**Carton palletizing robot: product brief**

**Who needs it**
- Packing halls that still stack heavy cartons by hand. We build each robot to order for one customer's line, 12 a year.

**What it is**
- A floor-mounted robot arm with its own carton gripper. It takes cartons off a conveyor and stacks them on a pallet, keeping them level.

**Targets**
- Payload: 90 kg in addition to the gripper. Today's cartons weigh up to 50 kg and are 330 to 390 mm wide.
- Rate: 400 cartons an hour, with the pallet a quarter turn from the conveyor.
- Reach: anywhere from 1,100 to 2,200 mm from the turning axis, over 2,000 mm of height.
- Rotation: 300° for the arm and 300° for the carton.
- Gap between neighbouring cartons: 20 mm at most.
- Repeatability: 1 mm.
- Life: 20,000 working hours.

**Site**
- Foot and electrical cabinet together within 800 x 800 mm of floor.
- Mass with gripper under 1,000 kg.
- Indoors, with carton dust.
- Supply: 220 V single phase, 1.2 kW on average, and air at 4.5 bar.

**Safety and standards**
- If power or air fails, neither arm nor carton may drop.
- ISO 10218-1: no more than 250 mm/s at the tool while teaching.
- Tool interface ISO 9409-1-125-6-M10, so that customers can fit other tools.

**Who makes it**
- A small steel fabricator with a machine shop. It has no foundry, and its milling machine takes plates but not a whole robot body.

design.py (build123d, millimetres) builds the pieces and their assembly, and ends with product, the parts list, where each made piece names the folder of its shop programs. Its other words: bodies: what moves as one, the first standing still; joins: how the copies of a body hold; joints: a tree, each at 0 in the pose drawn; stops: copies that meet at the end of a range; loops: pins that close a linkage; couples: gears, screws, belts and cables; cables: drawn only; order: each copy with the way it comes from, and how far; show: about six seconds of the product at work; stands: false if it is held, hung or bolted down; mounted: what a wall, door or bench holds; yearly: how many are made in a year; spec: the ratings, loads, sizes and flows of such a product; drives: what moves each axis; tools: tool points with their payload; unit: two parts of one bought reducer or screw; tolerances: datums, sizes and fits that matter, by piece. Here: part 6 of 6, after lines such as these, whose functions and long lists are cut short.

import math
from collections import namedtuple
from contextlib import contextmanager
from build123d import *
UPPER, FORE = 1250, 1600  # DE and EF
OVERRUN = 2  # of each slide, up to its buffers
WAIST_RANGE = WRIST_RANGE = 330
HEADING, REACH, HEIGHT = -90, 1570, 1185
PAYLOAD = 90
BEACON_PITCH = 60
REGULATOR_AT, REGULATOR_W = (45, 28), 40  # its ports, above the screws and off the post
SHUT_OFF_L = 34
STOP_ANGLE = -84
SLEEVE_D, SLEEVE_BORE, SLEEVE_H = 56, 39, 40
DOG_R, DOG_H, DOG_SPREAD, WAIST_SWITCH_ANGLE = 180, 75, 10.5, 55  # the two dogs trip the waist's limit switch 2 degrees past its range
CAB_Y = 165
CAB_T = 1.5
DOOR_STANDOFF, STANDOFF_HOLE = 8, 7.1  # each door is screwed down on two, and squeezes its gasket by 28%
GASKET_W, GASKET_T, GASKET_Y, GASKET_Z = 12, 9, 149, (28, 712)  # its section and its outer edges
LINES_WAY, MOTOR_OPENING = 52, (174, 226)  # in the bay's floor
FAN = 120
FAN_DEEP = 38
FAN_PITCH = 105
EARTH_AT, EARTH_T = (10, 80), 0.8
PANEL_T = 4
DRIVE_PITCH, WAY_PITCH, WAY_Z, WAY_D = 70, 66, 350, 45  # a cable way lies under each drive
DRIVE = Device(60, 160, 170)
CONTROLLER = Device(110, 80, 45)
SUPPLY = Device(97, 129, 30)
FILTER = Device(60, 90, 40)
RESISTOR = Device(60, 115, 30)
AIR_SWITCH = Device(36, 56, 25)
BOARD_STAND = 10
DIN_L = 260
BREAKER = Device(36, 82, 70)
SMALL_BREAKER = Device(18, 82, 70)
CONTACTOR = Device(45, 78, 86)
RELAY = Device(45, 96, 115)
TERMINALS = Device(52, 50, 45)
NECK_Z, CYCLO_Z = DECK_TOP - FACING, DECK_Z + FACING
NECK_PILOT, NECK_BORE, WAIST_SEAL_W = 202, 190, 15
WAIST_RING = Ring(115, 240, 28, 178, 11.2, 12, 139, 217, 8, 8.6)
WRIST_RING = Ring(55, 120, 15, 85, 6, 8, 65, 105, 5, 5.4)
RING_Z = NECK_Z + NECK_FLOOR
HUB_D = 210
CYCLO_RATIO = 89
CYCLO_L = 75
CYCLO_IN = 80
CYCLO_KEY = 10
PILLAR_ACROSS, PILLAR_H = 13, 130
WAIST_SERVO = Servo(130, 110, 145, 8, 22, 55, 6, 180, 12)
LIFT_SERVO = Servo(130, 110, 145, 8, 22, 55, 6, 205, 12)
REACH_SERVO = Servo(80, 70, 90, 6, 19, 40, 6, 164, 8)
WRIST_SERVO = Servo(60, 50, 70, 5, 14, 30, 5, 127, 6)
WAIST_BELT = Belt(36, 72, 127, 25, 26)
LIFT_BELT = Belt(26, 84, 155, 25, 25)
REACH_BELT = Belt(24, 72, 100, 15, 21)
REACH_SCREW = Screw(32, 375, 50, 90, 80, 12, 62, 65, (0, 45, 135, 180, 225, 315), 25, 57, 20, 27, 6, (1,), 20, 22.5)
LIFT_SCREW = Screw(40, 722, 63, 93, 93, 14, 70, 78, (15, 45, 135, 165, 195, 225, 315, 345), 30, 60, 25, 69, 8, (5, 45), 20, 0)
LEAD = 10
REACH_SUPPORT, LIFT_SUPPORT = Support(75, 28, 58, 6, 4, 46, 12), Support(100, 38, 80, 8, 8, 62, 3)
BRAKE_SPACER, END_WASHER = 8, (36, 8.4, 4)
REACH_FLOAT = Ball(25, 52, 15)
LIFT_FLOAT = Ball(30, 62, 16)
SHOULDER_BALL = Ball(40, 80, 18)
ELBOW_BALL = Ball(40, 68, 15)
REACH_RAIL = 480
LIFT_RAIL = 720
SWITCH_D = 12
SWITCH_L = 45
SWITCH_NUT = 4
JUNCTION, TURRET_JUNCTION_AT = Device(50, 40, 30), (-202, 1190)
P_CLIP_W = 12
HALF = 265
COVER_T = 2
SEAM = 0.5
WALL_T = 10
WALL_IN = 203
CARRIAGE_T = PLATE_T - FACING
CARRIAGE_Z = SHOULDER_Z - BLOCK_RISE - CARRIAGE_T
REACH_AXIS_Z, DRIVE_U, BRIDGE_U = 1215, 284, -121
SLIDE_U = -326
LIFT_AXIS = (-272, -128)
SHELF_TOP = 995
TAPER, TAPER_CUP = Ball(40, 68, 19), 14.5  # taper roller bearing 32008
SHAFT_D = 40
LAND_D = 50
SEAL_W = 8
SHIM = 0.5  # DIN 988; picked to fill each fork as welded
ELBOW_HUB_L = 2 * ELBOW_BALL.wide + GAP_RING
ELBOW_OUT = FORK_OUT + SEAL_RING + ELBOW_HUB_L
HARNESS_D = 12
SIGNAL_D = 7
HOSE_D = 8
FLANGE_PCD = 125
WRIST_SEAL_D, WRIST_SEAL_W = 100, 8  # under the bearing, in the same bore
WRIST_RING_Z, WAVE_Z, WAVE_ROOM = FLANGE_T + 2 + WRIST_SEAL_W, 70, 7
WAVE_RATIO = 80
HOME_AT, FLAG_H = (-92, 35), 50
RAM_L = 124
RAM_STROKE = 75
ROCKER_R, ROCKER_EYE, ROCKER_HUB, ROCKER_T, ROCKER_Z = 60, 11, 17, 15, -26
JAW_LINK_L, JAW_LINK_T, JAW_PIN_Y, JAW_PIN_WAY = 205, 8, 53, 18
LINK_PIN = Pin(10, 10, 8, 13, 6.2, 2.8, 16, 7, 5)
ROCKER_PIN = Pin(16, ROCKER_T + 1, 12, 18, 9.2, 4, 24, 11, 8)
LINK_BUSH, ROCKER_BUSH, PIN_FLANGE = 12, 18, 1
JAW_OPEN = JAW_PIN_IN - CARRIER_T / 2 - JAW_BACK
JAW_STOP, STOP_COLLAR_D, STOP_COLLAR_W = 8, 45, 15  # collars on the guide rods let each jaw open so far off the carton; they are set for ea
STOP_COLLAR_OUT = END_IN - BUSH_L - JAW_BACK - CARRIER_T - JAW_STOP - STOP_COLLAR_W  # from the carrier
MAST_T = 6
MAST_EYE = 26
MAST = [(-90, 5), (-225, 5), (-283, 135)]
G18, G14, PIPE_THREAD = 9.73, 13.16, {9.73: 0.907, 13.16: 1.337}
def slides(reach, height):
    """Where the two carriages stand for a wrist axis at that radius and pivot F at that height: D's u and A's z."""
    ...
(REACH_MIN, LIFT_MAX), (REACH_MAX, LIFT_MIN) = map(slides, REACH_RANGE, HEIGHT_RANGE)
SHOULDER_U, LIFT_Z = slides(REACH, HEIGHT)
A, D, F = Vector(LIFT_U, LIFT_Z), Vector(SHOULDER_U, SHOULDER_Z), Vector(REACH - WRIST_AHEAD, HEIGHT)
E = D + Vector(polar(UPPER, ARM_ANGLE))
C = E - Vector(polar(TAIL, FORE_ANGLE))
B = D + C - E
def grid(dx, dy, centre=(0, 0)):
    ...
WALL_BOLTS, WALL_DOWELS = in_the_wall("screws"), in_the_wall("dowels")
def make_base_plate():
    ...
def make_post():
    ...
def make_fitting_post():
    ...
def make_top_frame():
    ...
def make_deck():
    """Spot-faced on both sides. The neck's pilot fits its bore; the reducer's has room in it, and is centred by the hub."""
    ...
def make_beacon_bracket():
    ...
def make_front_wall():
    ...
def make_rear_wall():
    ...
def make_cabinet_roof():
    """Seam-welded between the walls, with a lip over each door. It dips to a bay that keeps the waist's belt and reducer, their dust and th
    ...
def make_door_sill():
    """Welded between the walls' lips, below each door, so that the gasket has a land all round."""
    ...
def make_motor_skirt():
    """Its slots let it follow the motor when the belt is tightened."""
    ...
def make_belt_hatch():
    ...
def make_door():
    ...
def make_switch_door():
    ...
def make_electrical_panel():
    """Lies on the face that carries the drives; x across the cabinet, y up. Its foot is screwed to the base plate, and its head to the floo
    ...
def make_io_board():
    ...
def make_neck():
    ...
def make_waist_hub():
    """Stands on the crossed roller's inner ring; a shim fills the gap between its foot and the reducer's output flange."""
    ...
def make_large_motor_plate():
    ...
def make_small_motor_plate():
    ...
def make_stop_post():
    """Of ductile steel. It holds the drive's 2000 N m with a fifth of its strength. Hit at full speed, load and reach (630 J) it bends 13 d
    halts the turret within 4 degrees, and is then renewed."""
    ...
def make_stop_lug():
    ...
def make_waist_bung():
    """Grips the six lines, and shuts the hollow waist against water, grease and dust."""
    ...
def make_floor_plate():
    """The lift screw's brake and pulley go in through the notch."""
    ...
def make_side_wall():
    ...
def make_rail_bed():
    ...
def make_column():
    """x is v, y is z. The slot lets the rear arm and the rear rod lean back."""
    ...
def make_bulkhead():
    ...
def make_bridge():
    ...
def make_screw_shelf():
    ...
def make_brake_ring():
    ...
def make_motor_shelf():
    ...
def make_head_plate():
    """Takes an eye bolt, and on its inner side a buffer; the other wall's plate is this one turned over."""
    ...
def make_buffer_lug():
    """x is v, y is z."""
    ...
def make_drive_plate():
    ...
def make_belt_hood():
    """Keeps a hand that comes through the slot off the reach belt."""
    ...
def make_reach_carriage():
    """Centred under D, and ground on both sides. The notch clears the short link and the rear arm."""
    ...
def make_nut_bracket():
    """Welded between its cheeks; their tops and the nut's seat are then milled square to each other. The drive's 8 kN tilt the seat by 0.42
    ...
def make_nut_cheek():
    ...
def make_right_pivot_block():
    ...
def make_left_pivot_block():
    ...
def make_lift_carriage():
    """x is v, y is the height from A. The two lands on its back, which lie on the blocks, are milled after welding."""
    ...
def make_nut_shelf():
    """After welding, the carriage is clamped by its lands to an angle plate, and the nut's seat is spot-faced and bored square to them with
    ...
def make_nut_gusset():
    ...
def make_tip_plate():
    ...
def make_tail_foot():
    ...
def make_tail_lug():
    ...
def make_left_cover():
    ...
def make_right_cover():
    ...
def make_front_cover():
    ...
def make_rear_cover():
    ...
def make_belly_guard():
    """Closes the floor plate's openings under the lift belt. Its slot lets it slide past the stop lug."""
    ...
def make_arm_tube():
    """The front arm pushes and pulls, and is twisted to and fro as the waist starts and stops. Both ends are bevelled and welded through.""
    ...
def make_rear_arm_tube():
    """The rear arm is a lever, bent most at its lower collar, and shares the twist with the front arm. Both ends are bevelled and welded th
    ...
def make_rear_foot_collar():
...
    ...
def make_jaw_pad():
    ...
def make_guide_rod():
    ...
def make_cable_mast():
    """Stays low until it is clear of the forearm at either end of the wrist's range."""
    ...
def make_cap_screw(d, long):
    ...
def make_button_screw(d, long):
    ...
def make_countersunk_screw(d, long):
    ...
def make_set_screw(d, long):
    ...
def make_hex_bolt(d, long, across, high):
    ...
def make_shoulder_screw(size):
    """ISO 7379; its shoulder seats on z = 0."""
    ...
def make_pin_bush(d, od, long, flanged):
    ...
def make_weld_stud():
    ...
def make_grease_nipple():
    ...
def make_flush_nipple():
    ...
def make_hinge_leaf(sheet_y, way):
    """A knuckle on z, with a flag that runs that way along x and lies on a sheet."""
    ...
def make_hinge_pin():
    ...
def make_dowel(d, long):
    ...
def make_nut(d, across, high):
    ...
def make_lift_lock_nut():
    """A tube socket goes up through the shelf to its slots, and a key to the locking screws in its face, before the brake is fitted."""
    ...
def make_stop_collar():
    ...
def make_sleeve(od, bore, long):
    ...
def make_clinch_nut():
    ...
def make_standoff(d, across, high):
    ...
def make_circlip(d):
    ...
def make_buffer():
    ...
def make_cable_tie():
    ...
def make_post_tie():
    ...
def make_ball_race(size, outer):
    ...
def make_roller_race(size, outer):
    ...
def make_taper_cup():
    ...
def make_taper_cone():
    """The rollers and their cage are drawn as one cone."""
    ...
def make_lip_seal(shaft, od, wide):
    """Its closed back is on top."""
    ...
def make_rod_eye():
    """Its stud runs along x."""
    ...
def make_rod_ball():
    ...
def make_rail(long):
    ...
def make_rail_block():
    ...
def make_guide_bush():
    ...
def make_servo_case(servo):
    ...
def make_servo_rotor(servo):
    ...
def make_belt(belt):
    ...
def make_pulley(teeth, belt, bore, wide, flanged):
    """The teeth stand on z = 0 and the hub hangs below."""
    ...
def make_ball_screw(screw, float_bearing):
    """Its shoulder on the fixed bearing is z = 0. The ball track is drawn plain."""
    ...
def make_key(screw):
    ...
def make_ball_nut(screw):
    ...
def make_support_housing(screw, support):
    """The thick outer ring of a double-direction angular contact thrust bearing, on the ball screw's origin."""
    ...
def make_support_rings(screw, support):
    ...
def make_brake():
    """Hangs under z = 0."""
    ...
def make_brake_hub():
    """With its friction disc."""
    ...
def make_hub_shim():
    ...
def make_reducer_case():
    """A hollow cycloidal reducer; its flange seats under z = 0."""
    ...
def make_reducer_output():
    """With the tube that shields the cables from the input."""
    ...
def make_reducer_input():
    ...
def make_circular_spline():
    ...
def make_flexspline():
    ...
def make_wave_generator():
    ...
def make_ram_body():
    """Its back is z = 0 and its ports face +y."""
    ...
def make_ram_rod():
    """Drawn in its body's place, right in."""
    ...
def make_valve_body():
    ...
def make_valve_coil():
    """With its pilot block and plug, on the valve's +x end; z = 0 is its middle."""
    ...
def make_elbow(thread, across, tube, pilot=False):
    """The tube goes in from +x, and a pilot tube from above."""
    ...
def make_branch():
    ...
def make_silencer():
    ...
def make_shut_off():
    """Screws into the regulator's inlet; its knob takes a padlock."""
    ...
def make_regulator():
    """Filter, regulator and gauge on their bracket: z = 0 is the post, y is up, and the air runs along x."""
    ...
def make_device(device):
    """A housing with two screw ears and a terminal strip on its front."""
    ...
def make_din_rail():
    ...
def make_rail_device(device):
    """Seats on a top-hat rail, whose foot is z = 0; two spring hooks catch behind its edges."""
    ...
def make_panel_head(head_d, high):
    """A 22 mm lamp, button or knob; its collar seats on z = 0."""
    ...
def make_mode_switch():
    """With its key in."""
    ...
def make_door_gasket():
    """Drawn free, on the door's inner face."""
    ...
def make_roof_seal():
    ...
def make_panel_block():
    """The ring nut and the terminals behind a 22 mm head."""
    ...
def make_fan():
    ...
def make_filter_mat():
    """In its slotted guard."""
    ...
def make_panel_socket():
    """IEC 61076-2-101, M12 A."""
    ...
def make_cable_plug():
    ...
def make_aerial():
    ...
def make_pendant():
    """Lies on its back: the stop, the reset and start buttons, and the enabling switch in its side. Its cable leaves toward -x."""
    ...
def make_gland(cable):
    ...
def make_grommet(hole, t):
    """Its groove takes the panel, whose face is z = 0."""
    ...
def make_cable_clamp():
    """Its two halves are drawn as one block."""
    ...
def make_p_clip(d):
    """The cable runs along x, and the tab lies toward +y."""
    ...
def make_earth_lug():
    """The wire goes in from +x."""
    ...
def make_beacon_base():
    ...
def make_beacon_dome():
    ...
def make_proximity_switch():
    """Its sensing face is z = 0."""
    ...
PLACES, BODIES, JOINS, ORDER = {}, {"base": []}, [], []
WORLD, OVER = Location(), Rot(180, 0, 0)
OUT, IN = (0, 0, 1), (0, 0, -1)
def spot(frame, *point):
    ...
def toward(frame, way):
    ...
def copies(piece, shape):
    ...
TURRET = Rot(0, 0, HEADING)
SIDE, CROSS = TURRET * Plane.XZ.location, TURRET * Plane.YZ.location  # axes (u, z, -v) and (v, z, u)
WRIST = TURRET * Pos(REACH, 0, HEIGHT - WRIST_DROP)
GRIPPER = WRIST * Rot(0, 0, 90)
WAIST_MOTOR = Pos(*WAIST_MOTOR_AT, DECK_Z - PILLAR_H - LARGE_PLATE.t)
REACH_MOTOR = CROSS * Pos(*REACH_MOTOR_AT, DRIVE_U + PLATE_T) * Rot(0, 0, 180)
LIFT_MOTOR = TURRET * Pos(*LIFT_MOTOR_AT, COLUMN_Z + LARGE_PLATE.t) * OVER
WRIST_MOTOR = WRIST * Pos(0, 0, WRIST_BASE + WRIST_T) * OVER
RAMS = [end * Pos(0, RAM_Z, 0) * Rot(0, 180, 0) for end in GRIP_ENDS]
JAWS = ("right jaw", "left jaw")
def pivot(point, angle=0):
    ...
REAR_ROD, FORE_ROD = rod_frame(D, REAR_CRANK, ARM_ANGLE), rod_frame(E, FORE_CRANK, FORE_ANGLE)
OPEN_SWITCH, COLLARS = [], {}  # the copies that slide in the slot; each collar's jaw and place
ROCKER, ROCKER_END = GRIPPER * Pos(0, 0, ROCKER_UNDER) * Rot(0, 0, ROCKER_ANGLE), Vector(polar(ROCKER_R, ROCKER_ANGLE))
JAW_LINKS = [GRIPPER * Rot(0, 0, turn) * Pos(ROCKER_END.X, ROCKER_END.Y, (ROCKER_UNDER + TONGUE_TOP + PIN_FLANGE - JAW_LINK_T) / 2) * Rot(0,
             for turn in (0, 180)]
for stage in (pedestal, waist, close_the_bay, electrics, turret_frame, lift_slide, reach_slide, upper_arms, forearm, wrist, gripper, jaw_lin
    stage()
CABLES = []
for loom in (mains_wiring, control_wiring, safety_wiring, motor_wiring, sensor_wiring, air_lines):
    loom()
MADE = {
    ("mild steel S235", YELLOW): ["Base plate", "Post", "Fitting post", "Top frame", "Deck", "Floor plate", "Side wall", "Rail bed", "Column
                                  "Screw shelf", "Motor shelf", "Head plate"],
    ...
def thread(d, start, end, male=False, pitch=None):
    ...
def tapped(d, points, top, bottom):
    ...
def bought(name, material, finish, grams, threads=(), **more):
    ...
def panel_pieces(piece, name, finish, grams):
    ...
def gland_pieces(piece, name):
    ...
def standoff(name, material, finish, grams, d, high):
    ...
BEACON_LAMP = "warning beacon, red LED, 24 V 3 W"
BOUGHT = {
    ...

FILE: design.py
    "Air regulator": bought("air filter regulator G1/4 with gauge and bracket, 0.5 to 8 bar", "aluminium", "white paint", 380,
                            [thread(G14, (side * REGULATOR_W / 2, *REGULATOR_AT), (side * (REGULATOR_W / 2 - 10), *REGULATOR_AT)) for side in (-1, 1)]),

    "Shut-off valve": bought("shut-off and exhaust valve 3/2, G1/4, lockable, 10 bar", "brass", "nickel", 90,
                             [thread(G14, (0, 0, 0), (0, 0, -6), True), thread(G14, (0, 0, SHUT_OFF_L), (0, 0, SHUT_OFF_L - 10))]),
    "Pressure switch": bought("in-line pressure switch for 8 mm tube, set to 4 bar, PNP, 24 V", "pa6", "grey plastic", 45),
    "Motor pillar": standoff(f"male-female hexagon standoff M8 x {PILLAR_H} + 14, steel", "zinc steel", "zinc steel", 150, 8, PILLAR_H),
    "Waist dog": standoff(f"male-female hexagon standoff M8 x {DOG_H} + 14, steel", "zinc steel", "zinc steel", 85, 8, DOG_H),
    "Cover standoff": standoff(f"male-female hexagon standoff M5 x {HALF - COVER_T - WALL_IN - WALL_T} + 8, steel", "zinc steel", "zinc steel", 22, 5, HALF - COVER_T - WALL_IN - WALL_T),
    "Mast spacer": bought("spacer sleeve 12 x 6.4 x 5", "aluminium", "aluminium", 1),
    "Home flag": standoff(f"male-female hexagon standoff M6 x {FLAG_H} + 10, steel", "zinc steel", "zinc steel", 32, 6, FLAG_H),
    "Standoff": standoff(f"male-female hexagon standoff M3 x {BOARD_STAND} + 6, brass", "brass", "brass", 2, 3, BOARD_STAND),
    "Limit switch": bought("inductive proximity sensor M12, 4 mm, PNP, 24 V", "brass", "nickel", 25, [thread(SWITCH_D, (0, 0, 0), (0, 0, SWITCH_L), True, 1)]),
    "Belt sensor": bought("photoelectric sensor M12, background suppressed at 60 mm, PNP, 24 V", "brass", "nickel", 25, [thread(SWITCH_D, (0, 0, 0), (0, 0, SWITCH_L), True, 1)]),
    "Aerial": bought("panel aerial 2.4 GHz, stud M12 x 1", "abs", "black plastic", 30, [thread(SWITCH_D, (0, 0, 0), (0, 0, -10), True, 1)]),
    **{piece: bought(f"circular connector M12 A, {pins} pins, panel, front mount, 30 V {amps} A", "brass", "nickel", 20,
                     [thread(16, (0, 0, 0), (0, 0, -15), True, 1.5), thread(12, (0, 0, 4), (0, 0, -5), pitch=1)]) for piece, pins, amps in (("Socket", 8, 2), ("Pendant socket", 12, 1.5))},
    "Socket nut": bought("panel nut M16 x 1.5", "brass", "nickel", 3, [thread(16, (0, 0, 0), (0, 0, 3), pitch=1.5)]),
    **{piece: bought(f"circular cable plug M12 A, {pins} pins, straight, 30 V {amps} A", "pa6", "black plastic", 25, [thread(12, (0, 0, 0), (0, 0, -8.5), True, 1)])
       for piece, pins, amps in (("Plug", 8, 2), ("Pendant plug", 12, 1.5))},
    "Pendant": bought("hand pendant with two-channel emergency stop, three-position enabling switch, reset and start, 24 V, 10 m lead", "abs", "orange plastic", 450),
    "Filter mat": bought(f"filter guard for a {FAN} mm fan, with G3 mat, IP54", "abs", "light grey plastic", 45),
    "Door standoff": {"bought": f"STANDOFF M5x{DOOR_STANDOFF}", "finish": "stainless steel"},
    "Door gasket": bought(f"self-adhesive closed-cell EPDM foam strip {GASKET_W} x {GASKET_T}, 2 m", "foam", "black rubber", 25),
    "Roof seal": bought("polyurethane sealant, bead of 3 mm, 2 m", "rubber", "grey rubber", 22),
    "Brush grommet": bought(f"brush grommet for a {LINES_WAY} mm hole in {CAB_T} mm sheet", "rubber", "black rubber", 12),  # drawn without its bristles
    "Earth stud": bought("earthing weld stud M6 x 12 with a 14 mm flange, stainless A2", "stainless steel 304", "stainless steel", 3.5, [thread(6, (0, 0, 2), (0, 0, 12), True)]),
    "Switch nut": bought("panel nut M12 x 1", "brass", "nickel", 4, [thread(SWITCH_D, (0, 0, 0), (0, 0, SWITCH_NUT), pitch=1)]),
    "Junction box": bought("sensor and valve junction box, 8 ways, 24 V 4 A", "pa6", "black plastic", 70),
    "Servo drive": bought("AC servo drive 220 V single phase, to 1.5 kW, 9.4 A, 28 A peak, with safe torque off, safely limited speed and dynamic brake", "aluminium", "light grey plastic", 1500),
    "Controller": bought("four-axis motion controller with wireless link, 24 V 12 W", "aluminium", "dark grey plastic", 400),
    "Power supply": bought("enclosed power supply 220 V to 24 V, 150 W", "aluminium", "aluminium", 480),
    "Mains filter": bought("mains filter 250 V 20 A", "zinc steel", "zinc steel", 350),
    "Braking resistor": bought("braking resistor 40 ohm 200 W, with thermal cut-out", "aluminium", "aluminium", 400),
    "DIN rail": bought(f"top-hat rail EN 60715 TH35 x 7.5, {DIN_L} long", "zinc steel", "zinc steel", 85),
    "Terminal block": bought("rail terminal block, 10 ways with earth, 500 V 32 A", "pa6", "grey plastic", 110),
    "Circuit breaker": bought("circuit breaker, two-pole, 230 V C20", "pa6", "white plastic", 230),
    "Control breaker": bought("circuit breaker, one pole and neutral, 230 V C4", "pa6", "white plastic", 115),
    "Safety relay": bought("configurable safety relay, 20 safe inputs, four safe outputs 4 A, four signal outputs, monitored reset, 24 V 5 W", "pa6", "yellow plastic", 300),
    "Contactor": bought("contactor, three-pole 25 A, coil 24 V 5 W", "pa6", "light grey plastic", 480),
    "Fan": bought("mains axial fan 120 x 120 x 38, 230 V 20 W, 160 m3/h", "aluminium", "black paint", 500, tapped(4, grid(FAN_PITCH, FAN_PITCH), 0, FAN_DEEP)),
    **gland_pieces("Mains gland", "nylon cable gland M20 with lock nut, for 12 mm cable"),
    **gland_pieces("Hose gland", "nylon cable gland M20 with lock nut, for 8 mm hose"),
    **gland_pieces("Beacon gland", "nylon cable gland M20 with lock nut, for 6 mm cable"),
    "Grommet": bought(f"open rubber grommet for a {WAY_D} mm hole in {PANEL_T} mm sheet", "rubber", "black rubber", 5),
    "Mast grommet": bought(f"open rubber grommet for a {MAST_EYE} mm hole in {MAST_T} mm plate", "rubber", "black rubber", 3),
    "Cable clamp": bought("split clamp block with rubber inserts, for lines of 7, 12 and 8 mm", "pp", "black plastic", 42),
    "Large P-clip": bought(f"rubber-lined P-clip for {HARNESS_D} mm, {P_CLIP_W} wide, M5", "zinc steel", "zinc steel", 6),
    "Small P-clip": bought(f"rubber-lined P-clip for {SIGNAL_D} mm, {P_CLIP_W} wide, M5", "zinc steel", "zinc steel", 4),
    "Earth nut": {"bought": "ISO4032 M6", "finish": "zinc steel"},
    "Earth lug": bought("crimp ring lug for M6, 4 mm2", "copper", "tin", 2),
    "Toothed lock washer": bought("toothed lock washer DIN 6797 A 6.4", "spring steel", "zinc steel", 0.4),
    "Earth screw": {"bought": "ISO4762 M6x12", "finish": "zinc steel"},
    **panel_pieces("Pilot lamp", "signal lamp 22 mm, LED, 24 V, white", "white plastic", 12),
    **panel_pieces("Stop button", "emergency stop switch, mushroom head, two break contacts 24 V 3 A", "red plastic", 30),
    **panel_pieces("Mode switch", "key selector switch 22 mm, three positions, the key comes out in each, three contacts 24 V 3 A", "black plastic", 60),
    **panel_pieces("Isolator", "main switch 22 mm, two-pole, lockable, 230 V 25 A", "black plastic", 40),
    "Beacon base": bought(BEACON_LAMP, "abs", "white plastic", 200, tapped(5, [(0, side * BEACON_PITCH / 2) for side in (-1, 1)], 0, 14)),
    "Beacon dome": bought(BEACON_LAMP, "pc", "red plastic", 120),
}


def hinge(name, on_body, moves, frame, **more):
    return {"name": name, "type": "hinge", "on": on_body, "moves": moves, "at": spot(frame, 0, 0, 0), "axis": toward(frame, OUT), **more}


def slide(name, on_body, moves, frame, travel, **more):
    return {**hinge(name, on_body, moves, frame, range=[round(t, 3) for t in travel], **more), "type": "slide"}


def loop(first, second, frame):
    return {"between": [first, second], "at": spot(frame, 0, 0, 0), "axis": toward(frame, OUT)}


def belt_couple(axis, drive):
    return {"follows": f"{axis.lower()} motor", "drive": drive, "between": [f"{axis} motor pulley-1", f"{axis} pulley-1"], "belt": f"{axis} belt-1"}


def screw_couple(axis):
    return {"follows": f"{axis.lower()} screw", "drive": axis.lower(), "ratio": -360 / LEAD, "between": [f"{axis} screw-1", f"{axis} nut-1"], "unit": True}


def motor_drive(axis, rated, peak, speed):
    return {"joint": axis.lower(), "by": [f"{axis} motor-1", f"{axis} motor shaft-1"], "rated": rated, "peak": peak, "speed": speed, "brake": True}


def move(seconds, heading=None, reach=REACH, height=HEIGHT, turn=0, jaws=0):
    u, z = slides(reach, height)
    return {"move": {"waist": heading or 0, "reach": round(u - SHOULDER_U, 1), "lift": round(z - LIFT_Z, 1), "wrist": turn, JAWS[0]: jaws},
            "seconds": seconds}


REACH_TRAVEL = (REACH_MIN - OVERRUN - SHOULDER_U, REACH_MAX + OVERRUN - SHOULDER_U)
LIFT_TRAVEL = (LIFT_MIN - OVERRUN - LIFT_Z, LIFT_MAX + OVERRUN - LIFT_Z)
JAW_TRAVEL, COLLAR_TRAVEL = (-JAW_OPEN, RAM_STROKE - JAW_OPEN), (-STOP_COLLAR_OUT, JAW_STOP)
WAIST_MIDDLE = STOP_ANGLE - HEADING

if __name__ == "__main__":
    assembly = Compound(children=[
        *copies("Base plate", make_base_plate()),  # Base plate
        *copies("Post", make_post()),  # Post
        *copies("Fitting post", make_fitting_post()),  # Fitting post
        *copies("Top frame", make_top_frame()),  # Top frame
        *copies("Front wall", make_front_wall()),  # Front wall
        *copies("Hinge wall leaf", make_hinge_leaf(CAB_Y, -1)),  # Hinge wall leaf
        *copies("Door standoff", make_sleeve(STANDOFF_HOLE, 5, DOOR_STANDOFF)),  # Door standoff
        *copies("Earth stud", make_weld_stud()),  # Earth stud
        *copies("Toothed lock washer", make_sleeve(11, 6.4, EARTH_T)),  # Toothed lock washer
        *copies("Earth lug", make_earth_lug()),  # Earth lug
        *copies("Earth nut", make_nut(6, 10, 5.2)),  # Earth nut
        *copies("Rear wall", make_rear_wall()),  # Rear wall
        *copies("Clinch nut M5", make_clinch_nut()),  # Clinch nut M5
        *copies("Cabinet roof", make_cabinet_roof()),  # Cabinet roof
        *copies("Electrical panel", make_electrical_panel()),  # Electrical panel
        *copies("Grommet", make_grommet(WAY_D, PANEL_T)),  # Grommet
        *copies("Pressure switch", make_device(AIR_SWITCH)),  # Pressure switch
        *copies("Button screw M4x6, thread lock", make_button_screw(4, 6)),  # Button screw M4x6, thread lock
        *copies("Door sill", make_door_sill()),  # Door sill
        *copies("Brush grommet", make_grommet(LINES_WAY, CAB_T)),  # Brush grommet
        *copies("Button screw M5x10, thread lock", make_button_screw(5, 10)),  # Button screw M5x10, thread lock
        *copies("Fan", make_fan()),  # Fan
        *copies("Filter mat", make_filter_mat()),  # Filter mat
        *copies("Button screw M4x16, nylon patch", make_button_screw(4, 16)),  # Button screw M4x16, nylon patch
        *copies("Nut M4", make_nut(4, 7, 3.2)),  # Nut M4
        *copies("Button screw M6x12, thread lock", make_button_screw(6, 12)),  # Button screw M6x12, thread lock
        *copies("Cap screw M8x16", make_cap_screw(8, 16)),  # Cap screw M8x16
        *copies("Roof seal", make_roof_seal()),  # Roof seal
        *copies("Isolator", make_panel_head(34, 30)),  # Isolator
        *copies("Isolator terminals", make_panel_block()),  # Isolator terminals
        *copies("Aerial", make_aerial()),  # Aerial
        *copies("Switch nut", make_nut(SWITCH_D, 17, SWITCH_NUT)),  # Switch nut
        *copies("Socket", make_panel_socket()),  # Socket
        *copies("Pendant socket", make_panel_socket()),  # Pendant socket
        *copies("Socket nut", make_nut(16, 19, 3)),  # Socket nut
        *copies("Plug", make_cable_plug()),  # Plug
        *copies("Pendant plug", make_cable_plug()),  # Pendant plug
        *copies("Pendant", make_pendant()),  # Pendant
        *copies("Earth screw", make_cap_screw(6, 12)),  # Earth screw
        *copies("Large motor plate", make_large_motor_plate()),  # Large motor plate
        *copies("Waist motor", make_servo_case(WAIST_SERVO)),  # Waist motor
        *copies("Waist motor shaft", make_servo_rotor(WAIST_SERVO)),  # Waist motor shaft
        *copies("Cap screw M8x20", make_cap_screw(8, 20)),  # Cap screw M8x20
        *copies("Waist motor pulley", make_pulley(WAIST_BELT.small, WAIST_BELT, WAIST_SERVO.shaft, WAIST_SERVO.key, True)),  # Waist motor pulley
        *copies("Set screw M5x6, thread lock", make_set_screw(5, 6)),  # Set screw M5x6, thread lock
        *copies("Waist belt", make_belt(WAIST_BELT)),  # Waist belt
        *copies("Deck", make_deck()),  # Deck
        *copies("Neck", make_neck()),  # Neck
        *copies("Cap screw M10x80", make_cap_screw(10, 80)),  # Cap screw M10x80
        *copies("Grease nipple", make_grease_nipple()),  # Grease nipple
        *copies("Waist bearing outer ring", make_roller_race(WAIST_RING, True)),  # Waist bearing outer ring
        *copies("Waist bearing inner ring", make_roller_race(WAIST_RING, False)),  # Waist bearing inner ring
        *copies("Cap screw M8x30", make_cap_screw(8, 30)),  # Cap screw M8x30
        *copies("Waist seal", make_lip_seal(HUB_D, WAIST_RING.od, WAIST_SEAL_W)),  # Waist seal
        *copies("Waist hub", make_waist_hub()),  # Waist hub
        *copies("Cap screw M8x50", make_cap_screw(8, 50)),  # Cap screw M8x50
        *copies("Hub shim", make_hub_shim()),  # Hub shim
        *copies("Reducer case", make_reducer_case()),  # Reducer case
        *copies("Reducer output", make_reducer_output()),  # Reducer output
        *copies("Reducer input", make_reducer_input()),  # Reducer input
        *copies("Cap screw M10x40", make_cap_screw(10, 40)),  # Cap screw M10x40
        *copies("Cap screw M10x45", make_cap_screw(10, 45)),  # Cap screw M10x45
        *copies("Waist pulley", make_pulley(WAIST_BELT.large, WAIST_BELT, CYCLO_IN, CYCLO_KEY, False)),  # Waist pulley
        *copies("Motor pillar", make_standoff(8, PILLAR_ACROSS, PILLAR_H)),  # Motor pillar
        *copies("Cap screw M8x25", make_cap_screw(8, 25)),  # Cap screw M8x25
        *copies("Stop post", make_stop_post()),  # Stop post
        *copies("Cap screw M10x35", make_cap_screw(10, 35)),  # Cap screw M10x35
        *copies("Waist dog", make_standoff(8, PILLAR_ACROSS, DOG_H)),  # Waist dog
        *copies("Cap screw M20x45", make_cap_screw(20, 45)),  # Cap screw M20x45
        *copies("Motor skirt", make_motor_skirt()),  # Motor skirt
        *copies("Button screw M5x8, thread lock", make_button_screw(5, 8)),  # Button screw M5x8, thread lock
        *copies("Belt hatch", make_belt_hatch()),  # Belt hatch
        *copies("Servo drive", make_device(DRIVE)),  # Servo drive
        *copies("Controller", make_device(CONTROLLER)),  # Controller
        *copies("Power supply", make_device(SUPPLY)),  # Power supply
        *copies("Mains filter", make_device(FILTER)),  # Mains filter
        *copies("Braking resistor", make_device(RESISTOR)),  # Braking resistor
        *copies("Standoff", make_standoff(3, 5.5, BOARD_STAND)),  # Standoff
        *copies("IO board", make_io_board()),  # IO board
        *copies("Cap screw M3x6", make_cap_screw(3, 6)),  # Cap screw M3x6
        *copies("DIN rail", make_din_rail()),  # DIN rail
        *copies("Circuit breaker", make_rail_device(BREAKER)),  # Circuit breaker
        *copies("Terminal block", make_rail_device(TERMINALS)),  # Terminal block
        *copies("Contactor", make_rail_device(CONTACTOR)),  # Contactor
        *copies("Safety relay", make_rail_device(RELAY)),  # Safety relay
        *copies("Control breaker", make_rail_device(SMALL_BREAKER)),  # Control breaker
        *copies("Mains gland", make_gland(HARNESS_D + 0.5)),  # Mains gland
        *copies("Mains gland nut", make_nut(20, 26, 6)),  # Mains gland nut
        *copies("Hose gland", make_gland(HOSE_D + 0.5)),  # Hose gland
        *copies("Hose gland nut", make_nut(20, 26, 6)),  # Hose gland nut
        *copies("Door", make_door()),  # Door
        *copies("Hinge door leaf", make_hinge_leaf(CAB_Y + SEAM + 2 * CAB_T, 1)),  # Hinge door leaf
        *copies("Door gasket", make_door_gasket()),  # Door gasket
        *copies("Pilot lamp", make_panel_head(26, 12)),  # Pilot lamp
        *copies("Pilot lamp terminals", make_panel_block()),  # Pilot lamp terminals
        *copies("Hinge pin", make_hinge_pin()),  # Hinge pin
        *copies("Switch door", make_switch_door()),  # Switch door
        *copies("Stop button", make_panel_head(40, 39)),  # Stop button
        *copies("Stop button terminals", make_panel_block()),  # Stop button terminals
        *copies("Mode switch", make_mode_switch()),  # Mode switch
        *copies("Mode switch terminals", make_panel_block()),  # Mode switch terminals
        *copies("Beacon gland", make_gland(6.5)),  # Beacon gland
        *copies("Beacon gland nut", make_nut(20, 26, 6)),  # Beacon gland nut
        *copies("Beacon bracket", make_beacon_bracket()),  # Beacon bracket
        *copies("Beacon base", make_beacon_base()),  # Beacon base
        *copies("Beacon dome", make_beacon_dome()),  # Beacon dome
        *copies("Button screw M5x16, nylon patch", make_button_screw(5, 16)),  # Button screw M5x16, nylon patch
        *copies("Button screw M4x8, thread lock", make_button_screw(4, 8)),  # Button screw M4x8, thread lock
        *copies("Air regulator", make_regulator()),  # Air regulator
        *copies("Shut-off valve", make_shut_off()),  # Shut-off valve
        *copies("Elbow G1/4", make_elbow(G14, 16, HOSE_D)),  # Elbow G1/4
        *copies("Floor plate", make_floor_plate()),  # Floor plate
        *copies("Dowel 10x24", make_dowel(10, 24)),  # Dowel 10x24
        *copies("Stop lug", make_stop_lug()),  # Stop lug
        *copies("Cap screw M10x30", make_cap_screw(10, 30)),  # Cap screw M10x30
        *copies("Stop sleeve", make_sleeve(SLEEVE_D, SLEEVE_BORE, SLEEVE_H)),  # Stop sleeve
        *copies("Limit switch", make_proximity_switch()),  # Limit switch
        *copies("Bridge", make_bridge()),  # Bridge
        *copies("Bulkhead", make_bulkhead()),  # Bulkhead
        *copies("Column", make_column()),  # Column
        *copies("Screw shelf", make_screw_shelf()),  # Screw shelf
        *copies("Motor shelf", make_motor_shelf()),  # Motor shelf
        *copies("Cap screw M10x25, thread lock", make_cap_screw(10, 25)),  # Cap screw M10x25, thread lock
        *copies("Side wall", make_side_wall()),  # Side wall
        *copies("Head plate", make_head_plate()),  # Head plate
        *copies("Rail bed", make_rail_bed()),  # Rail bed
        *copies("Dowel 10x30", make_dowel(10, 30)),  # Dowel 10x30
        *copies("Cap screw M12x40", make_cap_screw(12, 40)),  # Cap screw M12x40
        *copies("Waist bung", make_waist_bung()),  # Waist bung
        *copies("Belt sensor", make_proximity_switch()),  # Belt sensor
        *copies("Junction box", make_device(JUNCTION)),  # Junction box
        *copies("Cable clamp", make_cable_clamp()),  # Cable clamp
        *copies("Cap screw M4x45", make_cap_screw(4, 45)),  # Cap screw M4x45
        *copies("Large P-clip", make_p_clip(HARNESS_D)),  # Large P-clip
        *copies("Small P-clip", make_p_clip(SIGNAL_D)),  # Small P-clip
        *copies("Lift rail", make_rail(LIFT_RAIL)),  # Lift rail
        *copies("Lift rail block", make_rail_block()),  # Lift rail block
        *copies("Lift support housing", make_support_housing(LIFT_SCREW, LIFT_SUPPORT)),  # Lift support housing
        *copies("Lift support rings", make_support_rings(LIFT_SCREW, LIFT_SUPPORT)),  # Lift support rings
        *copies("Buffer", make_buffer()),  # Buffer
        *copies("Lift carriage", make_lift_carriage()),  # Lift carriage
        *copies("Nut shelf", make_nut_shelf()),  # Nut shelf
        *copies("Nut gusset", make_nut_gusset()),  # Nut gusset
        *copies("Lift screw", make_ball_screw(LIFT_SCREW, LIFT_FLOAT)),  # Lift screw
        *copies("Lift nut", make_ball_nut(LIFT_SCREW)),  # Lift nut
        *copies("Cap screw M8x35", make_cap_screw(8, 35)),  # Cap screw M8x35
        *copies("Lift lock nut", make_lift_lock_nut()),  # Lift lock nut
        *copies("Lift key", make_key(LIFT_SCREW)),  # Lift key
        *copies("Dowel 8x30", make_dowel(8, 30)),  # Dowel 8x30
        *copies("Tip plate", make_tip_plate()),  # Tip plate
        *copies("Bearing 6206 outer ring", make_ball_race(LIFT_FLOAT, True)),  # Bearing 6206 outer ring
        *copies("Bearing 6206 inner ring", make_ball_race(LIFT_FLOAT, False)),  # Bearing 6206 inner ring
        *copies("Circlip 30", make_circlip(30)),  # Circlip 30
        *copies("Brake ring", make_brake_ring()),  # Brake ring
        *copies("Screw brake", make_brake()),  # Screw brake
        *copies("Screw brake hub", make_brake_hub()),  # Screw brake hub
        *copies("Cap screw M4x40", make_cap_screw(4, 40)),  # Cap screw M4x40
        *copies("Brake spacer", make_sleeve(LIFT_SCREW.drive + 15, LIFT_SCREW.drive + 0.1, BRAKE_SPACER)),  # Brake spacer
        *copies("Jack bolt", make_hex_bolt(6, 30, 10, 4)),  # Jack bolt
        *copies("Jack nut", make_nut(6, 10, 5.2)),  # Jack nut
        *copies("Lift motor", make_servo_case(LIFT_SERVO)),  # Lift motor
        *copies("Lift motor shaft", make_servo_rotor(LIFT_SERVO)),  # Lift motor shaft
        *copies("Lift motor pulley", make_pulley(LIFT_BELT.small, LIFT_BELT, LIFT_SERVO.shaft, LIFT_SERVO.key, True)),  # Lift motor pulley
        *copies("Lift belt", make_belt(LIFT_BELT)),  # Lift belt
        *copies("Lift pulley", make_pulley(LIFT_BELT.large, LIFT_BELT, LIFT_SCREW.drive, LIFT_SCREW.key, False)),  # Lift pulley
        *copies("End washer", make_sleeve(*END_WASHER)),  # End washer
        *copies("Cap screw M8x20, thread lock", make_cap_screw(8, 20)),  # Cap screw M8x20, thread lock
        *copies("Belly guard", make_belly_guard()),  # Belly guard
        *copies("Reach rail", make_rail(REACH_RAIL)),  # Reach rail
        *copies("Reach rail block", make_rail_block()),  # Reach rail block
        *copies("Buffer lug", make_buffer_lug()),  # Buffer lug
        *copies("Nut bracket", make_nut_bracket()),  # Nut bracket
        *copies("Nut cheek", make_nut_cheek()),  # Nut cheek
        *copies("Reach carriage", make_reach_carriage()),  # Reach carriage
        *copies("Right pivot block", make_right_pivot_block()),  # Right pivot block
        *copies("Left pivot block", make_left_pivot_block()),  # Left pivot block
        *copies("Reach screw", make_ball_screw(REACH_SCREW, REACH_FLOAT)),  # Reach screw
        *copies("Reach nut", make_ball_nut(REACH_SCREW)),  # Reach nut
        *copies("Bearing 6205 outer ring", make_ball_race(REACH_FLOAT, True)),  # Bearing 6205 outer ring
        *copies("Bearing 6205 inner ring", make_ball_race(REACH_FLOAT, False)),  # Bearing 6205 inner ring
        *copies("Circlip 25", make_circlip(25)),  # Circlip 25
        *copies("Drive plate", make_drive_plate()),  # Drive plate
        *copies("Reach support housing", make_support_housing(REACH_SCREW, REACH_SUPPORT)),  # Reach support housing
        *copies("Reach support rings", make_support_rings(REACH_SCREW, REACH_SUPPORT)),  # Reach support rings
        *copies("Cap screw M6x35", make_cap_screw(6, 35)),  # Cap screw M6x35
        *copies("Reach lock nut", make_nut(REACH_SCREW.journal, REACH_SCREW.journal + 10, REACH_SCREW.lock)),  # Reach lock nut
        *copies("Reach key", make_key(REACH_SCREW)),  # Reach key
        *copies("Small motor plate", make_small_motor_plate()),  # Small motor plate
        *copies("Reach motor", make_servo_case(REACH_SERVO)),  # Reach motor
        *copies("Reach motor shaft", make_servo_rotor(REACH_SERVO)),  # Reach motor shaft
        *copies("Cap screw M6x16", make_cap_screw(6, 16)),  # Cap screw M6x16
        *copies("Reach motor pulley", make_pulley(REACH_BELT.small, REACH_BELT, REACH_SERVO.shaft, REACH_SERVO.key, True)),  # Reach motor pulley
        *copies("Reach belt", make_belt(REACH_BELT)),  # Reach belt
        *copies("Reach pulley", make_pulley(REACH_BELT.large, REACH_BELT, REACH_SCREW.drive, REACH_SCREW.key, False)),  # Reach pulley
        *copies("Belt hood", make_belt_hood()),  # Belt hood
        *copies("Tail foot", make_tail_foot()),  # Tail foot
        *copies("Tail lug", make_tail_lug()),  # Tail lug
        *copies("Pivot boss", make_pivot_boss()),  # Pivot boss
        *copies("Taper bearing cup", make_taper_cup()),  # Taper bearing cup
        *copies("Taper bearing cone", make_taper_cone()),  # Taper bearing cone
        *copies("Pivot seal", make_lip_seal(LAND_D, TAPER.od, SEAL_W)),  # Pivot seal
        *copies("Seal ring", make_seal_ring()),  # Seal ring
        *copies("Bearing spacer", make_bearing_spacer()),  # Bearing spacer
        *copies("Link plate", make_link_plate()),  # Link plate
        *copies("Rear arm tube", make_rear_arm_tube()),  # Rear arm tube
        *copies("Rear foot collar", make_rear_foot_collar()),  # Rear foot collar
        *copies("Fork collar", make_fork_collar()),  # Fork collar
        *copies("Rear foot cheek", make_rear_foot_cheek()),  # Rear foot cheek
        *copies("Top cheek", make_top_cheek()),  # Top cheek
        *copies("Shim", make_sleeve(LAND_D, SHAFT_D + 0.1, SHIM)),  # Shim
        *copies("Pivot shaft", make_pivot_shaft()),  # Pivot shaft
        *copies("Flush nipple", make_flush_nipple()),  # Flush nipple
        *copies("Shaft cap", make_shaft_cap()),  # Shaft cap
        *copies("Countersunk screw M12x30, thread lock", make_countersunk_screw(12, 30)),  # Countersunk screw M12x30, thread lock
        *copies("Arm tube", make_arm_tube()),  # Arm tube
        *copies("Front foot cheek", make_front_foot_cheek()),  # Front foot cheek
        *copies("Gap ring", make_gap_ring()),  # Gap ring
        *copies("Bearing 6208 outer ring", make_ball_race(SHOULDER_BALL, True)),  # Bearing 6208 outer ring
        *copies("Bearing 6208 inner ring", make_ball_race(SHOULDER_BALL, False)),  # Bearing 6208 inner ring
        *copies("Shoulder shaft", make_shoulder_shaft()),  # Shoulder shaft
        *copies("Forearm web", make_forearm_web()),  # Forearm web
        *copies("Forearm flange", make_forearm_flange()),  # Forearm flange
        *copies("Rib web", make_rib_web()),  # Rib web
        *copies("Rib cap", make_rib_cap()),  # Rib cap
        *copies("Elbow shaft", make_elbow_shaft()),  # Elbow shaft
        *copies("Elbow hub", make_elbow_hub()),  # Elbow hub
        *copies("Elbow plate", make_elbow_plate()),  # Elbow plate
        *copies("Bearing 6008 outer ring", make_ball_race(ELBOW_BALL, True)),  # Bearing 6008 outer ring
        *copies("Bearing 6008 inner ring", make_ball_race(ELBOW_BALL, False)),  # Bearing 6008 inner ring
        *copies("Wrist neck", make_wrist_neck()),  # Wrist neck
        *copies("Wrist bearing outer ring", make_roller_race(WRIST_RING, True)),  # Wrist bearing outer ring
        *copies("Wrist bearing inner ring", make_roller_race(WRIST_RING, False)),  # Wrist bearing inner ring
        *copies("Cap screw M5x20", make_cap_screw(5, 20)),  # Cap screw M5x20
        *copies("Wrist seal", make_lip_seal(WRIST_SEAL_D, WRIST_RING.od, WRIST_SEAL_W)),  # Wrist seal
        *copies("Set screw M6x8, thread lock", make_set_screw(6, 8)),  # Set screw M6x8, thread lock
        *copies("Tool flange", make_tool_flange()),  # Tool flange
        *copies("Cap screw M5x20, thread lock", make_cap_screw(5, 20)),  # Cap screw M5x20, thread lock
        *copies("Circular spline", make_circular_spline()),  # Circular spline
        *copies("Flexspline", make_flexspline()),  # Flexspline
        *copies("Cap screw M4x20", make_cap_screw(4, 20)),  # Cap screw M4x20
        *copies("Cap screw M6x12", make_cap_screw(6, 12)),  # Cap screw M6x12
        *copies("Wrist floor", make_wrist_floor()),  # Wrist floor
        *copies("Right wrist cheek", make_right_wrist_cheek()),  # Right wrist cheek
        *copies("Left wrist cheek", make_left_wrist_cheek()),  # Left wrist cheek
        *copies("Wrist front", make_wrist_front()),  # Wrist front
        *copies("Wrist motor", make_servo_case(WRIST_SERVO)),  # Wrist motor
        *copies("Wrist motor shaft", make_servo_rotor(WRIST_SERVO)),  # Wrist motor shaft
        *copies("Cap screw M5x12", make_cap_screw(5, 12)),  # Cap screw M5x12
        *copies("Wave generator", make_wave_generator()),  # Wave generator
        *copies("Rear rod tube", make_rear_rod_tube()),  # Rear rod tube
        *copies("Rod plug", make_rod_plug()),  # Rod plug
        *copies("Rod end", make_rod_eye()),  # Rod end
        *copies("Rod end ball", make_rod_ball()),  # Rod end ball
        *copies("Lock nut M20", make_nut(20, 30, 10)),  # Lock nut M20
        *copies("Rod spacer", make_rod_spacer()),  # Rod spacer
        *copies("Cap screw M20x55, thread lock", make_cap_screw(20, 55)),  # Cap screw M20x55, thread lock
        *copies("Fore rod tube", make_fore_rod_tube()),  # Fore rod tube
        *copies("Wrist rod spacer", make_wrist_rod_spacer()),  # Wrist rod spacer
        *copies("Cap screw M20x90, thread lock", make_cap_screw(20, 90)),  # Cap screw M20x90, thread lock
        *copies("Gripper end", make_gripper_end()),  # Gripper end
        *copies("Cylinder", make_ram_body()),  # Cylinder
        *copies("Cylinder rod", make_ram_rod()),  # Cylinder rod
        *copies("Guide bush", make_guide_bush()),  # Guide bush
        *copies("Guide rod", make_guide_rod()),  # Guide rod
        *copies("Stop collar", make_stop_collar()),  # Stop collar
        *copies("Jaw carrier", make_jaw_carrier()),  # Jaw carrier
        *copies("Cap screw M10x20", make_cap_screw(10, 20)),  # Cap screw M10x20
        *copies("Jaw", make_jaw()),  # Jaw
        *copies("Button screw M8x20, thread lock", make_button_screw(8, 20)),  # Button screw M8x20, thread lock
        *copies("Jaw pad", make_jaw_pad()),  # Jaw pad
        *copies("Blocking valve", make_elbow(G18, 12, 6, True)),  # Blocking valve
        *copies("Pilot elbow", make_elbow(G18, 12, 6, True)),  # Pilot elbow
        *copies("Gripper top", make_gripper_top()),  # Gripper top
        *copies("Gripper valve side", make_gripper_valve_side()),  # Gripper valve side
        *copies("Cap screw M6x25", make_cap_screw(6, 25)),  # Cap screw M6x25
        *copies("Gripper side", make_gripper_side()),  # Gripper side
        *copies("Gripper lip", make_gripper_lip()),  # Gripper lip
        *copies("Valve", make_valve_body()),  # Valve
        *copies("Valve coil", make_valve_coil()),  # Valve coil
        *copies("Cap screw M4x30", make_cap_screw(4, 30)),  # Cap screw M4x30
        *copies("Branch", make_branch()),  # Branch
        *copies("Silencer", make_silencer()),  # Silencer
        *copies("Mast spacer", make_sleeve(12, 6.4, MAST[0][1])),  # Mast spacer
        *copies("Cable mast", make_cable_mast()),  # Cable mast
        *copies("Button screw M6x20", make_button_screw(6, 20)),  # Button screw M6x20
        *copies("Mast grommet", make_grommet(MAST_EYE, MAST_T)),  # Mast grommet
        *copies("Home flag", make_standoff(6, 10, FLAG_H)),  # Home flag
        *copies("Centring ring", make_centring_ring()),  # Centring ring
        *copies("Washer M12", make_sleeve(24, 13, 2.5)),  # Washer M12
        *copies("Dowel 10x20", make_dowel(10, 20)),  # Dowel 10x20
        *copies("Washer M10", make_sleeve(20, 10.5, 2)),  # Washer M10
        *copies("Rocker", make_rocker()),  # Rocker
        *copies("Rocker bush", make_pin_bush(ROCKER_PIN.d, ROCKER_BUSH, ROCKER_T, False)),  # Rocker bush
        *copies("Rocker pin", make_shoulder_screw(ROCKER_PIN)),  # Rocker pin
        *copies("Jaw link", make_jaw_link()),  # Jaw link

        *copies("Link bush", make_pin_bush(LINK_PIN.d, LINK_BUSH, JAW_LINK_T, True)),  # Link bush
        *copies("Link pin", make_shoulder_screw(LINK_PIN)),  # Link pin
        *copies("Cable tie", make_cable_tie()),  # Cable tie
        *copies("Post tie", make_post_tie()),  # Post tie
        *copies("Cover standoff", make_standoff(5, 8, HALF - COVER_T - WALL_IN - WALL_T)),  # Cover standoff
        *copies("Left cover", make_left_cover()),  # Left cover
        *copies("Right cover", make_right_cover()),  # Right cover
        *copies("Head bolt, nylon patch", make_hex_bolt(16, 30, 24, 10)),  # Head bolt, nylon patch
        *copies("Front cover", make_front_cover()),  # Front cover
        *copies("Rear cover", make_rear_cover()),  # Rear cover
    ])

product = {
    "name": "Four-axis palletizing robot",
    "yearly": 12,
    "pieces": {**{piece: {"folder": piece.lower().replace(" ", "_"), "material": material, "finish": finish} for (material, finish), pieces in MADE.items()
                  for piece in pieces}, **BOUGHT},
    "bodies": BODIES,
    "joins": JOINS,
    "joints": [
        hinge("waist", "base", "turret", Pos(0, 0, RING_Z + WAIST_RING.wide / 2), range=[WAIST_MIDDLE - WAIST_RANGE / 2, WAIST_MIDDLE + WAIST_RANGE / 2]),  # lug and post meet 3 degrees beyond
        slide("reach", "turret", "reach carriage", CROSS * Pos(0, CARRIAGE_Z, SHOULDER_U), REACH_TRAVEL),
        slide("lift", "turret", "lift carriage", TURRET * Pos(SLIDE_U - CARRIAGE_T, 0, LIFT_Z), LIFT_TRAVEL),
        hinge("front arm", "reach carriage", "front arm", pivot(D)),
        hinge("rear arm", "lift carriage", "rear arm", pivot(A)),
        hinge("short link", "front arm", "short link", pivot(D)),
        hinge("elbow", "front arm", "forearm", pivot(E)),
        hinge("elbow plate", "front arm", "elbow plate", pivot(E) * Pos(0, 0, ELBOW_HUB_L / 2 - ELBOW_OUT)),
        hinge("rear rod", "reach carriage", "rear rod", REAR_ROD),
        hinge("fore rod", "elbow plate", "fore rod", FORE_ROD),
        hinge("wrist pivot", "forearm", "wrist bracket", pivot(F)),
        hinge("wrist", "wrist bracket", "gripper", WRIST * Pos(0, 0, WRIST_RING_Z + WRIST_RING.wide / 2), range=[-WRIST_RANGE / 2, WRIST_RANGE / 2]),
        *[slide(body, "gripper", body, ram * Pos(0, 0, RAM_L), JAW_TRAVEL, after=dict.fromkeys(COLLARS, COLLAR_TRAVEL[0])) for body, ram in zip(JAWS, RAMS)],
        *[slide(name, body, name, place, COLLAR_TRAVEL, holds_by=[f"Stop collar-{k}", f"Guide rod-{k}"]) for k, (name, (body, place)) in enumerate(COLLARS.items(), 1)],
        hinge("rocker", "gripper", "rocker", ROCKER * Pos(0, 0, ROCKER_T / 2)),
        *[hinge(f"{body} link", "rocker", f"{body} link", link * Pos(0, 0, JAW_LINK_T / 2)) for body, link in zip(JAWS, JAW_LINKS)],
        hinge("waist input", "base", "waist input", Pos(0, 0, CYCLO_Z - CYCLO_L)),
        hinge("waist motor", "base", "waist motor", WAIST_MOTOR),
        hinge("reach screw", "turret", "reach screw", CROSS * Pos(0, REACH_AXIS_Z, DRIVE_U)),
        hinge("reach motor", "turret", "reach motor", REACH_MOTOR),
        hinge("lift screw", "turret", "lift screw", TURRET * Pos(*LIFT_AXIS, SHELF_TOP)),
        hinge("lift motor", "turret", "lift motor", LIFT_MOTOR * OVER),
        hinge("wrist motor", "wrist bracket", "wrist motor", WRIST_MOTOR * OVER),
    ],
    "loops": [
        loop("short link", "rear arm", pivot(B)),
        loop("forearm", "rear arm", pivot(C)),
        loop("rear rod", "elbow plate", REAR_ROD * Pos(UPPER, 0)),
        loop("fore rod", "wrist bracket", FORE_ROD * Pos(FORE, 0)),
        *[loop(f"{body} link", body, link * Pos(JAW_LINK_L, 0, JAW_LINK_T / 2)) for body, link in zip(JAWS, JAW_LINKS)],
    ],
    "stops": [
        *[{"joint": "lift", "at": round(end, 3), "between": ["Lift carriage-1", f"Buffer-{k}"]} for k, end in zip((1, 3), LIFT_TRAVEL)],
        *[{"joint": "reach", "at": round(end, 3), "between": ["Reach carriage-1", f"Buffer-{k}"]} for k, end in enumerate(REACH_TRAVEL, 5)],
        *[{"joint": body, "at": end, "between": [f"Cylinder rod-{k}", f"Cylinder-{k}"]} for k, body in enumerate(JAWS, 1) for end in JAW_TRAVEL],
        *[{"joint": name, "at": end, "between": [f"Stop collar-{k}", other]} for k, name in enumerate(COLLARS, 1)
          for end, other in zip(COLLAR_TRAVEL, (f"Jaw carrier-{(k + 1) // 2}", f"Guide bush-{k}"))],
    ],
    "couples": [
        {"follows": "waist input", "drive": "waist", "ratio": -CYCLO_RATIO, "between": ["Reducer input-1", "Reducer output-1"], "unit": True},
        belt_couple("Waist", "waist input"),
        screw_couple("Reach"),
        belt_couple("Reach", "reach screw"),
        screw_couple("Lift"),
        belt_couple("Lift", "lift screw"),
        {"follows": "wrist motor", "drive": "wrist", "ratio": -WAVE_RATIO, "between": ["Wave generator-1", "Flexspline-1"], "unit": True},
    ],
    # Rated: the motor's torque through its belt and gearing at 80% (reducer) or 90% (ball screw); the wrist's is that of its strain wave set.
    # The slides' and the wrist's peaks are limits set in their drives. Loaded and at rest, the arm asks at most 3.9 kN of the reach and 13 kN of the lift.
    # The brakes hold 7.2 kN at the reach slide; at the lift slide the motor's holds 27 kN, and the screw's 19 kN without the belt.
    # The lift's fixed bearing (59 kN; 7.2 kN in the mean, 16,300 turns an hour) lasts 30,000 h.
    "drives": [
        motor_drive("Waist", 680, 2000, 60),
        motor_drive("Reach", 5400, 8000, 133),
        motor_drive("Lift", 13000, 17000, 100),
        motor_drive("Wrist", 63, 137, 120),
        # one valve works both cylinders, and the rocker ties the left jaw to the right one
        {"joint": JAWS[0], "by": ["Cylinder-1", "Cylinder rod-1"], "rated": 1400, "peak": 1400, "speed": 150},
    ],
    "tools": [{"on": "Tool flange-1", "at": spot(GRIPPER, 0, 0, 0), "payload_kg": PAYLOAD}],
    # 220 V, 20 A: mains cord 3 x 2.5 mm2 > isolator > C20 breaker > filter > terminal block > two contactors in series > the four drives.
    #     A C4 breaker behind the terminal block feeds the fan, the 24 V supply and the drives' control terminals.
    #     The fan blows filtered air in under the drives. Half of it rises through them to the outlet above, and half passes the switchgear and the waist motor to the outlet in the switch door.
    # Earth: from the terminal block to studs in the base plate, both walls and both doors, and through each motor's cable to the link that carries it.
    # Each drive (9.4 A, 28 A peak) feeds one motor by a hybrid cable: phases and earth 4 x 1.5 mm2, a brake pair and an encoder pair.
    #     Drive 1 turns the wrist, 2 the waist, 3 the reach slide and 4 the lift slide. They share their DC link and the braking resistor on drive 4.
    # 24 V, 6.3 A: power supply > IO board (5 A in all, 6.3 A fuse), which feeds the controller (0.5 A), the safety relay (0.2 A, and 0.4 A for the contactors' coils),
    #     the sensors and the beacon. The pilot lamp shows that it is live.
    # Safe 24 V, through the safety relay: the five brakes (3.3 A in all) and the two valve coils (0.13 A each). Each drive works its own brake's switch on the board;
    #     the lift's drive works the screw's brake too, while the belt sensor sees the belt. Each coil is quenched at 33 V. Nothing feeds a brake past the safety relay.
    # Inputs of the safety relay, each on two channels: the stop button; the pendant's stop and enabling switch, in the middle socket; the cell's gate switch or light curtain,
    #     in the left socket, which also brings the reset button outside the gate. The mode switch gives one contact for each place of its key. With a socket empty the robot doesn't start.
    #     Outputs: both contactors, the drives' safe-torque-off inputs, their limited-speed inputs, and the safe 24 V. A stop, or a turn of the key, drops them all.
    #     Auto: the gate must be shut, and only the reset outside it counts. The enabling switch does nothing. A reset starts no cycle: the pendant's start button does.
    #     Teach: the gate may be open while the enabling switch is held, after the pendant's reset; the teacher keeps the key. The drives hold the waist under 2 degrees a second, the wrist under 5,
    #         the reach slide under 15 mm/s and the lift slide under 30, so the tool stays under 250 mm/s (ISO 10218-1). Start does nothing.
    #     Free, to get someone out: contactors and torque stay off, and the safe 24 V is live only while the enabling switch is held, from outside the arm's sweep. The controller
    #         lifts one axis's brake; that drive shorts its motor, so the loaded arm sinks at about 0.1 m/s. The teaching limits hold, and above them the brakes shut.
    # Inputs of the IO board: five limit switches and the belt sensor through the turret's junction box; the wrist's home switch and two jaw switches (open, shut on nothing)
    #     through the gripper's; the pressure switch; carton and pallet from the conveyor, through the right socket, which also carries the conveyor's run signal;
    #     start from the pendant; teach, free, gate, enable and the safe 24 V from the safety relay.
    # The controller commands the drives over one bus cable; its aerial stands outside the cabinet.
    # The lines in the waist are robot cable and hose for 360 degrees of twist a metre. On the arm they have a loop at shoulder, elbow and wrist.
    # Air, 4.5 bar: shut-off valve > regulator > pressure switch > 8 mm hose through the waist and along the rods > valve > 6 mm tubes to both ends of both cylinders.
    #     The valve stays where it was last switched. A blocking valve on each closing port lets air out only while the opening line is live, or its button is pressed,
    #     so the jaws hold when power or air fails. Less the bushes' friction a jaw squeezes with 1.1 kN; at a friction of 0.5 the two pads hold 2.2 times the rated 50 kg carton.
    #     The jaws open as far as their collars are set: as drawn, cartons are set down 18 apart, a jaw's thickness and its opening.
    "cables": CABLES,
    "order": ORDER,  # in the shop, weldments are bored and painted before their bearings go in, and doors and covers go on after the cables
    "show": [
        move(0.9, height=1435),
        move(2.2, 90, 2250, 1950, -90),  # ramps of 0.7 s ask 1400 N m of the waist
        move(0.9, 90, 2250, 1700, -90),
        move(0.4, 90, 2250, 1700, -90, -JAW_STOP),
        move(0.9, 90, 2250, 1950, -90, -JAW_STOP),
        move(2.2, height=1435, jaws=-JAW_STOP),
        move(0.9, jaws=-JAW_STOP),
        move(0.4),
    ],
    "tolerances": {"together": [*(["Side wall", piece] for piece, points in WALL_DOWELS.items() if points), ["Tip plate", "Column"], ["Drive plate", "Bulkhead"],
                                *(["Reach carriage", piece] for piece in ("Left pivot block", "Right pivot block", "Nut bracket"))]},
    "stands": False,
    "mounted": ["Base plate-1"],
    "spec": {"grams": 900000, "volts": 220, "watts": 1200, "mates": [["Tool flange-1", f"PCD {FLANGE_PCD}"]]},
}
